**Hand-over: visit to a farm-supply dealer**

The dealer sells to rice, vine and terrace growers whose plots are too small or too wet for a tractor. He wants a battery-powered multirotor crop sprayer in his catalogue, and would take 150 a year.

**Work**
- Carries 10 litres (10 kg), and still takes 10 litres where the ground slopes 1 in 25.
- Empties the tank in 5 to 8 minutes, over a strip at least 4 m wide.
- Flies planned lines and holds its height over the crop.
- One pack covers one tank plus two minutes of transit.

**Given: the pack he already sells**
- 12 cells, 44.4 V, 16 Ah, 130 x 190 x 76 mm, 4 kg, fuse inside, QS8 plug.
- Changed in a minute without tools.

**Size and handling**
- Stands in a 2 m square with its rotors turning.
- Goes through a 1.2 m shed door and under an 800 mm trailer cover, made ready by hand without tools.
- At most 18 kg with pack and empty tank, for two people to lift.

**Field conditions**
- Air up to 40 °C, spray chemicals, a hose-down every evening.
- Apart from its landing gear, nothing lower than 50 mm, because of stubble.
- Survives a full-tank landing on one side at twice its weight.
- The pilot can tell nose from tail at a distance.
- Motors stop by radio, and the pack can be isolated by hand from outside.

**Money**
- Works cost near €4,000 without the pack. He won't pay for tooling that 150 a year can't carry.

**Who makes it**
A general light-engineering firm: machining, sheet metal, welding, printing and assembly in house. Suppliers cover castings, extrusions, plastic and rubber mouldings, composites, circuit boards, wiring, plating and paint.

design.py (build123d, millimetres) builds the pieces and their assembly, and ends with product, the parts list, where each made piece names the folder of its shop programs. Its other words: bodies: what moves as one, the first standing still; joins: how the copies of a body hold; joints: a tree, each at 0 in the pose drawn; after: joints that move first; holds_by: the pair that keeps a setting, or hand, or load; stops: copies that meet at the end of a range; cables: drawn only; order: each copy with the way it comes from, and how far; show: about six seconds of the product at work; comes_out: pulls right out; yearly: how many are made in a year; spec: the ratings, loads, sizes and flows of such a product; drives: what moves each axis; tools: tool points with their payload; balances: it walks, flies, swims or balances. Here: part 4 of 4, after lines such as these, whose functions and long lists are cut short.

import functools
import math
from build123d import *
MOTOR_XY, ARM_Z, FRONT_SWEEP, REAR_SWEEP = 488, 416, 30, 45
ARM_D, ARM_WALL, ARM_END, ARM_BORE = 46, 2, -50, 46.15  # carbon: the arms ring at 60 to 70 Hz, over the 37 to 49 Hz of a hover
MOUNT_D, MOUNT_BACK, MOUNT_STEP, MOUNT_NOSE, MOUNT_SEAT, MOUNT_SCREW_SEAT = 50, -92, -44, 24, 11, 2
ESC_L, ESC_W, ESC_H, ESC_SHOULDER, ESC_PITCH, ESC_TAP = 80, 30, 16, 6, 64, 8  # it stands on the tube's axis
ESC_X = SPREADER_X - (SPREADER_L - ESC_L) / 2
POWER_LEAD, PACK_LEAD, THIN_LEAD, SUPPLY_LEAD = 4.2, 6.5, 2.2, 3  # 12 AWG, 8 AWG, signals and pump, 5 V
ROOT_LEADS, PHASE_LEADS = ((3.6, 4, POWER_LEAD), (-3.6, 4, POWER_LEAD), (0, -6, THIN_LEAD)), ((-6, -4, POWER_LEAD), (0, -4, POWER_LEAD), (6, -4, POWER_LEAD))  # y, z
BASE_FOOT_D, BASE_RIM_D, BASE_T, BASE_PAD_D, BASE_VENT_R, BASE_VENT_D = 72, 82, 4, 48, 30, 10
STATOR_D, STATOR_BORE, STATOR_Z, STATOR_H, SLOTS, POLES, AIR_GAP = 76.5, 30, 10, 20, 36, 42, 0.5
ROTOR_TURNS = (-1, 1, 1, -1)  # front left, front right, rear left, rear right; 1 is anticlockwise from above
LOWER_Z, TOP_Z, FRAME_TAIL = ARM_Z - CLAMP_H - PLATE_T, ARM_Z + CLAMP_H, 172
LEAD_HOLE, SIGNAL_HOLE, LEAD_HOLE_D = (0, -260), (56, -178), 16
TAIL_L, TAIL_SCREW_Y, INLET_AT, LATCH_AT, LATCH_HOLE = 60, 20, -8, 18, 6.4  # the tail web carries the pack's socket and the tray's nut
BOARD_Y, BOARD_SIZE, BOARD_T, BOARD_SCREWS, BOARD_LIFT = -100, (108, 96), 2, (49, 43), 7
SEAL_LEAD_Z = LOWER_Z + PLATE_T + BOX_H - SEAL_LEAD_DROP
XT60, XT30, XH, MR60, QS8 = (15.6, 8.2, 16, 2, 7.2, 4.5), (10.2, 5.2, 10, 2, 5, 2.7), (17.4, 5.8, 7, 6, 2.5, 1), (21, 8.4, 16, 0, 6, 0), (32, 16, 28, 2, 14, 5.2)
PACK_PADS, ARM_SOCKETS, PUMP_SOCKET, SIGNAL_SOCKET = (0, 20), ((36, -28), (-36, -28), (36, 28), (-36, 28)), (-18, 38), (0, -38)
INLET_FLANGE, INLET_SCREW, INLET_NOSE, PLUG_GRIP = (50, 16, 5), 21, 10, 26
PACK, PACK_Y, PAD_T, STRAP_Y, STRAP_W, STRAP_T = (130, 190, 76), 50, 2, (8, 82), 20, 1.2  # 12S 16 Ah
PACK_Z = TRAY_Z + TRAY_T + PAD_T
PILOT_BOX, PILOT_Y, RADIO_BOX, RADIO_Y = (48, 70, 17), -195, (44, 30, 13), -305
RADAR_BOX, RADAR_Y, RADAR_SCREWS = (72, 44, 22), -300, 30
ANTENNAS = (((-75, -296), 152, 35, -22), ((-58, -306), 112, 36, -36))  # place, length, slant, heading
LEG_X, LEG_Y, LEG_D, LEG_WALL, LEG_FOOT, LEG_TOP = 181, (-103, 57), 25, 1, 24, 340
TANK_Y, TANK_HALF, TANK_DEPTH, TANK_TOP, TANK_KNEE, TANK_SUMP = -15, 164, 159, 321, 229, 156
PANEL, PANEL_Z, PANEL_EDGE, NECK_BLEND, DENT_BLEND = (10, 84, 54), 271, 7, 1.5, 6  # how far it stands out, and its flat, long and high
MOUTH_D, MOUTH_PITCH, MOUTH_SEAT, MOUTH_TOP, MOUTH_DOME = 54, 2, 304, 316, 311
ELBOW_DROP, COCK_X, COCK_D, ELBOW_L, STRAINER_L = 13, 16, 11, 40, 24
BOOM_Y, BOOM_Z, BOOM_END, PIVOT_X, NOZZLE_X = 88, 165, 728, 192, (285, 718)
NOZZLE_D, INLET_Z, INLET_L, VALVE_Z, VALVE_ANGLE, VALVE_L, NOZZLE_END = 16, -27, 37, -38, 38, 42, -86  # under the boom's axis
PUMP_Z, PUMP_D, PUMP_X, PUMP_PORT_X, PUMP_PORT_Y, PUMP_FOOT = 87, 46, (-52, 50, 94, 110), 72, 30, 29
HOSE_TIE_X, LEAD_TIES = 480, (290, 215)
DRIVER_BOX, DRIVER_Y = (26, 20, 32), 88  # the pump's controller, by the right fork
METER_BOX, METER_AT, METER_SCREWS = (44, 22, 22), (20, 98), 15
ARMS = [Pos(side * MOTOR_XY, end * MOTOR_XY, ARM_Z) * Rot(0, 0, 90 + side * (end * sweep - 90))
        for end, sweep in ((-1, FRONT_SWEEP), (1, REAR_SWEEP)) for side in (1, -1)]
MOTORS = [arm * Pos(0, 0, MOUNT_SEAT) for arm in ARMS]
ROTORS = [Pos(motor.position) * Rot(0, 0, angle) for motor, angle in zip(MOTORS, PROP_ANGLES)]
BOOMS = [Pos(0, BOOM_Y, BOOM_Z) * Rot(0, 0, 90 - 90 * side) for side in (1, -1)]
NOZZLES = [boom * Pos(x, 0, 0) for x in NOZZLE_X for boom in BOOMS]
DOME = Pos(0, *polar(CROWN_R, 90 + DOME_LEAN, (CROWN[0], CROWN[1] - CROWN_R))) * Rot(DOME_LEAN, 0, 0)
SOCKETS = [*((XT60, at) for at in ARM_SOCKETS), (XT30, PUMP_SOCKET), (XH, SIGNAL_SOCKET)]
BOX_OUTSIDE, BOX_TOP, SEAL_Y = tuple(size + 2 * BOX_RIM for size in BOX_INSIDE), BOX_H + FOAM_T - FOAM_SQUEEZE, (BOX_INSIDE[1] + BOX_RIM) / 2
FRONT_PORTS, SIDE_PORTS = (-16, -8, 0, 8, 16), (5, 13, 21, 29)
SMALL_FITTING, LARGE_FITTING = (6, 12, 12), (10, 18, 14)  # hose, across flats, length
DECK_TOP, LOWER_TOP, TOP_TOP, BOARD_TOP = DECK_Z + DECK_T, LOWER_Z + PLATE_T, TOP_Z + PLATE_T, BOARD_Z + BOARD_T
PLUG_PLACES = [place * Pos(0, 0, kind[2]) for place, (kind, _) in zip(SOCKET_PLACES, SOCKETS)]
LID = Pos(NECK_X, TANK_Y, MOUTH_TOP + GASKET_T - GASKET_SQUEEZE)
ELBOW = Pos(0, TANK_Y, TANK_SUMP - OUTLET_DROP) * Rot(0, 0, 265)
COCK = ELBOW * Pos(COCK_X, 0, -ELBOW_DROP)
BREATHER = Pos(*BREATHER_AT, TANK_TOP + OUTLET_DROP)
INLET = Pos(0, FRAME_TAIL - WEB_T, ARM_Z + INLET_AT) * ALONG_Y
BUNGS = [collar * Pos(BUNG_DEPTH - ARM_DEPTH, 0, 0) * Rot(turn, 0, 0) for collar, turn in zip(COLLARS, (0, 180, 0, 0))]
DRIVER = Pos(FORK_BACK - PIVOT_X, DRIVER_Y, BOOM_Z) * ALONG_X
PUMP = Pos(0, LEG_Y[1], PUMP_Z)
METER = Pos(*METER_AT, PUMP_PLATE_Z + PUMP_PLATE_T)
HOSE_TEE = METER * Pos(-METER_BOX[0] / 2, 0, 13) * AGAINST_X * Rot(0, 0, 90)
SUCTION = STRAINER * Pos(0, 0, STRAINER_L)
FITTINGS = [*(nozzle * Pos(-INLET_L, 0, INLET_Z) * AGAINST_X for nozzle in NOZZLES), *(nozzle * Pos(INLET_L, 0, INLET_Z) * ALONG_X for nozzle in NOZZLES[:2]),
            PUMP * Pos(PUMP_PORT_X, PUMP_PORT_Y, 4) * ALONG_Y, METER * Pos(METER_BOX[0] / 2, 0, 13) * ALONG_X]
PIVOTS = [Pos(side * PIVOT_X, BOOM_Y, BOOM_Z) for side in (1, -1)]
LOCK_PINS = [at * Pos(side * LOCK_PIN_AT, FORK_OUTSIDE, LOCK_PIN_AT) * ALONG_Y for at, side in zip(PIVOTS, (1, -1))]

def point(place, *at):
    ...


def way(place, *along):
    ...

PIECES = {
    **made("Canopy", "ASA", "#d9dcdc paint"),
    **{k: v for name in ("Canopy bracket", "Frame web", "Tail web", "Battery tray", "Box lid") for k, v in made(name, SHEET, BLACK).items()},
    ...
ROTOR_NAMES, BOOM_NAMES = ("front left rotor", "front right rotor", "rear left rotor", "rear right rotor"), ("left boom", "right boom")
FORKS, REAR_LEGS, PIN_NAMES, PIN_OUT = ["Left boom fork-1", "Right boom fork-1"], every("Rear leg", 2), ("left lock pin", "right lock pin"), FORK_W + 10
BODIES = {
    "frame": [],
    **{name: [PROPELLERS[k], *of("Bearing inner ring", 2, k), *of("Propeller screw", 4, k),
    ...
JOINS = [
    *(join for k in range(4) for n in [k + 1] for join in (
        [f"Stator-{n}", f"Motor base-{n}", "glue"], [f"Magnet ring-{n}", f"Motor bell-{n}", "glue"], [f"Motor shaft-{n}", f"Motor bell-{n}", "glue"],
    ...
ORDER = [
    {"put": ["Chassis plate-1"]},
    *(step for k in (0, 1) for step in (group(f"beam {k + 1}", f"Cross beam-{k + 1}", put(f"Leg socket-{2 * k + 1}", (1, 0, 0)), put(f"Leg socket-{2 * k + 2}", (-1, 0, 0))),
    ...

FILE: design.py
def lead(d, finish, *stops):
    """A cable or hose through points of the frame, or (body, point). It leaves and arrives along its first and last step."""
    stops = [(stop[0], Vector(*stop[1])) if isinstance(stop[0], str) else ("frame", Vector(*stop)) for stop in stops]
    steps = [(b[1] - a[1]) for a, b in zip(stops, stops[1:])]
    ways = [steps[0], *(a / a.length ** 2 + b / b.length ** 2 for a, b in zip(steps, steps[1:])), steps[-1]]
    return {"d": d, "finish": finish, "through": [[body, [round(v, 2) for v in at], [round(v, 3) for v in along.normalized()]] for (body, at), along in zip(stops, ways)]}


def routed(d, finish, *turns):
    """A lead of the frame in straight runs, with a bend of 3.3 diameters' radius at each turn."""
    turns = [Vector(*at) for at in turns]
    ways = [(b - a).normalized() for a, b in zip(turns, turns[1:])]
    stops = [(turns[0], ways[0])]
    for at, before, after in zip(turns[1:], ways, ways[1:]):
        reach = 3.3 * d * math.tan(math.radians(before.get_angle(after)) / 2)
        stops += [(at - before * reach, before), (at + after * reach, after)]
    return {"d": d, "finish": finish, "through": [["frame", [round(v, 2) for v in at], [round(v, 3) for v in along]] for at, along in [*stops, (turns[-1], ways[-1])]]}


RED, BLUE, WHITE, WIRE, HOSE = "red rubber", "blue rubber", "white rubber", "black rubber", "#d9d2a8 rubber"
PILOT_Z, PILOT_FRONT = TOP_TOP + PAD_T + 8, PILOT_Y - PILOT_BOX[1] / 2 + 3


def out_of_the_box(k, across, beyond):
    """From the k-th plug on the board through its seal, to beyond the box's end."""
    x, y, z = point(PLUG_PLACES[k], across, 0, SOCKETS[k][0][2] / 2)
    return [(x, y, z), (x, y, SEAL_LEAD_Z), (x, BOARD_Y + math.copysign(BOX_OUTSIDE[1] / 2 + beyond, y - BOARD_Y), SEAL_LEAD_Z)]


def down_from_the_pilot(side, port, z):
    """From a port in the flight controller's side through the top plate's grommet, to the height z."""
    x, y = side * SIGNAL_HOLE[0], SIGNAL_HOLE[1] + 2.5 * (port - 1.5)
    return [(side * (PILOT_BOX[0] / 2 - 3), PILOT_Y + SIDE_PORTS[port], PILOT_Z), (x, y, PILOT_Z), (x, y, z)]


def arm_leads(k):
    arm, bung, side, front, tail = ARMS[k], BUNGS[k], (1, -1)[k % 2], k < 2, ESC_X - ESC_L
    (*power, (_, signal_z, _)), vent = ROOT_LEADS, ((-1.3, -2.2), (2.5, 0), (-1.3, 2.2))
    level, hand = point(bung, 0, 0, signal_z)[2], -1 if k else 1
    signal = [*down_from_the_pilot(-side, 0, level), point(bung, -65, 0, signal_z)] if front else \
        [*down_from_the_pilot(side, 3, level), (side * 70, -160, level), (side * 70, 0, level), point(bung, -40, 0, signal_z)]
    return [*(routed(d, colour, *out_of_the_box(1 - k if front else k, y, 16 if front else 25), point(bung, -28 if front else -55, hand * y, z), point(bung, 60, hand * y, z),
                     *(point(arm, x, y if front else -y, 8) for x in (tail - 40, tail))) for (y, z, d), colour in zip(power, (RED, WIRE))),
            routed(THIN_LEAD, WHITE, *signal, point(bung, 60, 0, signal_z), point(arm, tail - 40, 0, 12), point(arm, tail, 0, 12)),
            *(routed(d, colour, point(arm, tail + 1.5 * MR60[2], y, z), *([point(arm, ARM_END + 2, y, z)] if y else []), point(arm, x - BASE_VENT_R, across, z),
                     point(arm, x - BASE_VENT_R, across, MOUNT_SEAT + STATOR_Z - 3)) for (y, z, d), (x, across), colour in zip(PHASE_LEADS, vent, (RED, WIRE, BLUE)))]


def down_the_leg(k):
    """The k-th lead of the bundle that runs down the front of the right rear leg, and round it over the fork."""
    step = 2.4 * (k - 1.5)
    x = step - LEG_X
    return [(step - 18, -24, 368 - step), (-120, 26, 356 - step), (x + 10, 39, 356 - step), (x + 10, 39, 320), (x, 42.6, LEAD_TIES[0] + 10), (x, 42.6, 196 + step), (step - 158, 44, 196 + step)]


def to_the_pump_controller(k):
    x, _, z = down_the_leg(k)[-1]
    return [*down_the_leg(k), (x, DRIVER_Y, z), (x, DRIVER_Y, BOOM_Z + DRIVER_BOX[0] / 2)]


def past_the_box(port, z):
    return [*down_from_the_pilot(-1, port, z), (-64, -160, z), (-64, -32, z), (-24 + 2.4 * port, -28, z - 6)]


def pack_leads(side, colour):
    """Plus and minus lie side by side, low in the frame and far from the compass."""
    x, close, z, back = side * QS8[4] / 2, side * PACK_LEAD / 2, ARM_Z + INLET_AT, FRAME_TAIL + 60
    pad, cup, plug = BOARD_Y + PACK_PADS[1], point(INLET, x, 0, INLET_NOSE - QS8[2]), point(INLET, x, 0, INLET_NOSE + PLUG_GRIP)
    return [routed(PACK_LEAD, colour, (close, PACK_Y + PACK[1] / 2, PACK_Z + 24), (close, back, PACK_Z + 24), (x, back, z), plug),
            routed(PACK_LEAD, colour, cup, (x, cup[1] - 20, z), (close, 90, z), (close, 20, z), (x, -25, SEAL_LEAD_Z), (x, pad, SEAL_LEAD_Z), (x, pad, BOARD_TOP))]


def spray_hoses(k):
    boom, body = BOOMS[k], BOOM_NAMES[k]
    reach = SMALL_FITTING[2] / 2
    feed = [point(HOSE_TEE, 0, 0, 20), point(HOSE_TEE, 0, 0, 34), (-56, 98, 108), (-75, 97, 76), (-118, 96, 66), (-165, 94, 98), (-192, 90, 128)] if k else \
        [point(HOSE_TEE, 8, 0, 12), point(HOSE_TEE, 22, 0, 12), (8, 146, 128), (70, 148, 108), (125, 118, 86), (170, 98, 92), (200, 90, 126)]
    return [lead(6, HOSE, *feed, (body, point(FITTINGS[k], 0, 0, 22)), (body, point(FITTINGS[k], 0, 0, reach))),
            lead(6, HOSE, *((body, at) for at in (point(FITTINGS[k + 4], 0, 0, reach), point(FITTINGS[k + 4], 0, 0, 30), point(boom, HOSE_TIE_X - 30, 0, -12),
                                                  point(boom, HOSE_TIE_X, 0, -11.1), point(boom, HOSE_TIE_X + 40, 0, -13), point(FITTINGS[k + 2], 0, 0, 45), point(FITTINGS[k + 2], 0, 0, reach))))]


# Rails and what hangs on them
#   44.4 V (50.4 full), 75 A in a laden hover and 180 A for seconds: the pack with its slow 150 A fuse, an 8 AWG pair, the QS8 plug, power board.
#     That one plug is the isolator. It stands in the open under the tail, is pulled by hand, and goes in last.
#     Each rotor: a 60 A fuse on the board, XT60, 12 AWG pair down its arm, 80 A speed controller limited to 45 A, MR60, three phase leads to the stator. No brakes and no encoders.
#   44.4 V, 1.4 A behind a 5 A fuse: XT30, a pair down the right rear leg, the pump's controller, a three-core lead to the pump.
#   5 V, 1 A, twice: two step-down converters on the board, each behind its own fuse and on its own pins of the signal plug (with the pack's divided voltage),
#     the flight controller's two inputs, and from its ports the receiver and satellite dome. Either one keeps the craft flying.
#   5 V, 1 A: a third converter with its own fuse and pin, the flight controller's auxiliary rail, and from it the height radar and flow meter.
#   Signals from the flight controller: one lead to each speed controller and one to the pump's. The radio's stop command cuts all five.
#   The dome's lead has a loop, so that the canopy lifts far enough to unplug it.
#   Liquid: sump, stop cock, 10 mm hose, strainer, pump with its bypass, flow meter, tee, 6 mm hoses, drip valves, four tips of 0.4 l/min at 3 bar.
#     Pulled from the strainer, the 10 mm hose drains the tank.
CABLES = [
    *(cable for k in range(4) for cable in arm_leads(k)), *pack_leads(1, RED), *pack_leads(-1, WIRE),
    routed(SUPPLY_LEAD, WIRE, *out_of_the_box(5, 0, 12), *reversed(down_from_the_pilot(1, 1, ARM_Z))),
    *(routed(THIN_LEAD, colour, *out_of_the_box(4, x, 18), *to_the_pump_controller(k)) for k, (x, colour) in enumerate(((-XT30[4] / 2, WIRE), (XT30[4] / 2, RED)))),
    routed(THIN_LEAD, WHITE, *past_the_box(2, 404), *to_the_pump_controller(2)),
    routed(THIN_LEAD, WIRE, *past_the_box(1, 400), *down_the_leg(3), (-130, 54, 152), (-40, 72, 150), (-8, METER_AT[1], 142), point(METER, 2 - METER_BOX[1] / 2, 0, METER_BOX[2] + 2)),
    routed(4, WIRE, point(DRIVER, 0, 0, PAD_T + DRIVER_BOX[2]), (-120, DRIVER_Y, BOOM_Z), (-76, 76, 146), (-76, LEG_Y[1], PUMP_Z + 12), (PUMP_X[0], LEG_Y[1], PUMP_Z + 12)),
    lead(3, WIRE, point(DOME, 0, 0, -10), point(DOME, 0, 0, -22), (22, -135, 515), (58, -145, 500), (68, -205, 495), (50, -255, 492), (22, -268, 476),
         (FRONT_PORTS[4], PILOT_FRONT - 18, PILOT_Z + 2), (FRONT_PORTS[4], PILOT_FRONT, PILOT_Z)),
    *(routed(1.5, colour, (x, RADIO_Y, LOWER_TOP + PAD_T + RADIO_BOX[2]), (x, RADIO_Y, PILOT_Z), (x, PILOT_FRONT, PILOT_Z))
      for x, colour in ((FRONT_PORTS[1] - 1.6, WIRE), (FRONT_PORTS[1], RED), (FRONT_PORTS[1] + 1.6, WHITE))),
    routed(THIN_LEAD, WIRE, (0, RADAR_Y + RADAR_BOX[1] / 2, 372), (*LEAD_HOLE, 372), (*LEAD_HOLE, PILOT_Z), (0, PILOT_FRONT, PILOT_Z)),
    *(lead(1.8, WIRE, (x, y, LOWER_Z + 8), (x, y, LOWER_Z + 12), (x + 12, y, LOWER_Z + 20), (-RADIO_BOX[0] / 2 - 10, y - 2, LOWER_TOP + 10), (-RADIO_BOX[0] / 2, y - 2, LOWER_TOP + 9))
      for (x, y), *_ in ANTENNAS),
    routed(10, HOSE, point(ELBOW, ELBOW_L - 11, 0, -ELBOW_DROP), point(ELBOW, ELBOW_L + 36, 0, -ELBOW_DROP), point(SUCTION, 0, 0, 92), point(SUCTION, 0, 0, LARGE_FITTING[2] / 2)),
    routed(10, HOSE, point(BREATHER, 0, 13, 11), point(BREATHER, 0, 60, 11), point(BREATHER, 0, 52, -80)),
    lead(6, HOSE, point(FITTINGS[6], 0, 0, 6), point(FITTINGS[6], 0, 0, 20), (84, 126, 100), (98, 116, 122), (82, 100, 131), point(FITTINGS[7], 0, 0, 20), point(FITTINGS[7], 0, 0, 6)),
    *spray_hoses(0), *spray_hoses(1),
]

product = {
    "name": "Four-rotor crop spraying drone, 10 litres",
    "yearly": 150,
    "pieces": PIECES,
    "bodies": BODIES,
    "joins": JOINS,
    "joints": [
        *({"name": name, "type": "hinge", "on": "frame", "moves": name, "at": point(at, 0, 0, STATOR_Z), "axis": [0, 0, turn]} for name, at, turn in zip(ROTOR_NAMES, ROTORS, ROTOR_TURNS)),
        {"name": "pump shaft", "type": "hinge", "on": "frame", "moves": "pump shaft", "at": point(PUMP, 0, 0, 0), "axis": [1, 0, 0]},
        *({"name": name, "type": "hinge", "on": "frame", "moves": name, "at": point(PIVOTS[k], 0, 0, 0), "axis": way(BOOMS[k], 0, -1, 0), "range": [0, 90],
           "after": {PIN_NAMES[k]: PIN_OUT}, "holds_by": [f"Friction washer-{2 * k + 1}", f"Thrust sleeve-{k + 1}"]} for k, name in enumerate(BOOM_NAMES)),
        *({"name": name, "type": "slide", "on": "frame", "moves": name, "at": point(at, 0, 0, 0), "axis": [0, 1, 0], "range": [0, PIN_OUT], "comes_out": True}
          for name, at in zip(PIN_NAMES, LOCK_PINS)),
        {"name": "stop cock", "type": "hinge", "on": "frame", "moves": "stop cock", "at": point(COCK, 0, 0, 0), "axis": [0, 0, 1], "range": [0, 90], "holds_by": ["Stop cock-1", "Outlet elbow-1"]},
        {"name": "filler cap", "type": "screw", "on": "frame", "moves": "filler cap", "at": point(LID, 0, 0, 0), "axis": [0, 0, 1], "pitch": MOUTH_PITCH, "range": [0, 1800], "comes_out": True},
    ],
    "stops": [*({"joint": name, "at": angle, "between": [f"Boom root-{k + 1}", FORKS[k]]} for k, name in enumerate(BOOM_NAMES) for angle in (0, 90)),
              *({"joint": name, "at": 0, "between": [f"Lock pin-{k + 1}", FORKS[k]]} for k, name in enumerate(PIN_NAMES)),
              *({"joint": "stop cock", "at": angle, "between": ["Stop cock-1", "Outlet elbow-1"]} for angle in (0, 90))],
    # 100 rpm/V is 0.095 N m an ampere: 25 A for good, 45 A at the peak; 4400 rpm unloaded at 44.4 V.
    # A propeller lifts 63 N at 2950 rpm and 2.38 N m, which hovers the full craft, and 113 N at 3950 rpm and 4.2 N m.
    "drives": [*({"joint": name, "by": [f"Stator-{k + 1}", f"Magnet ring-{k + 1}"], "rated": 2.4, "peak": 4.2, "speed": 26400, "brake": False} for k, name in enumerate(ROTOR_NAMES)),
               {"joint": "pump shaft", "by": ["Pump-1", "Pump rotor-1"], "rated": 0.15, "peak": 0.3, "speed": 18000, "brake": False}],
    "tools": [{"on": "Tank-1", "at": [0, TANK_Y, PANEL_Z - 10], "payload_kg": 10}],
    "balances": True,
    "cables": CABLES,
    "order": ORDER,
    "show": [{"move": {name: PIN_OUT for name in PIN_NAMES}, "seconds": 0.4}, {"move": {name: 90 for name in BOOM_NAMES}, "seconds": 0.9},
             {"move": {name: 0 for name in BOOM_NAMES}, "seconds": 0.9}, {"move": {name: 0 for name in PIN_NAMES}, "seconds": 0.4},
             {"move": {name: 540 for name in ROTOR_NAMES}, "seconds": 1},
             {"move": {**{name: 3600 for name in ROTOR_NAMES}, "pump shaft": 2160}, "seconds": 3, "steady": True}],
    "spec": {"grams": 14500, "volts": 44.4,
             "loads": [{"on": f"Motor mount-{k + 1}", "newtons": 113, "way": [0, 0, 1], "at": point(MOTORS[k], 0, 0, 0)} for k in (0, 2)],
             "flows": [{"of": "air", "bar": 0.005, "in": [0, TANK_Y, MOUTH_TOP], "out": point(BREATHER, 0, 20, 11), "bore": 6},
                       {"of": "water", "bar": 0.02, "in": [0, TANK_Y, TANK_KNEE], "out": point(ELBOW, ELBOW_L - 2, 0, -ELBOW_DROP), "open": {"stop cock": 0}, "shut": {"stop cock": 90}, "bore": 6},
                       {"of": "water", "bar": 3, "in": point(FITTINGS[2], 0, 0, SMALL_FITTING[2]), "out": point(NOZZLES[2], 0, 0, NOZZLE_END - 11), "bore": 1}]},
}
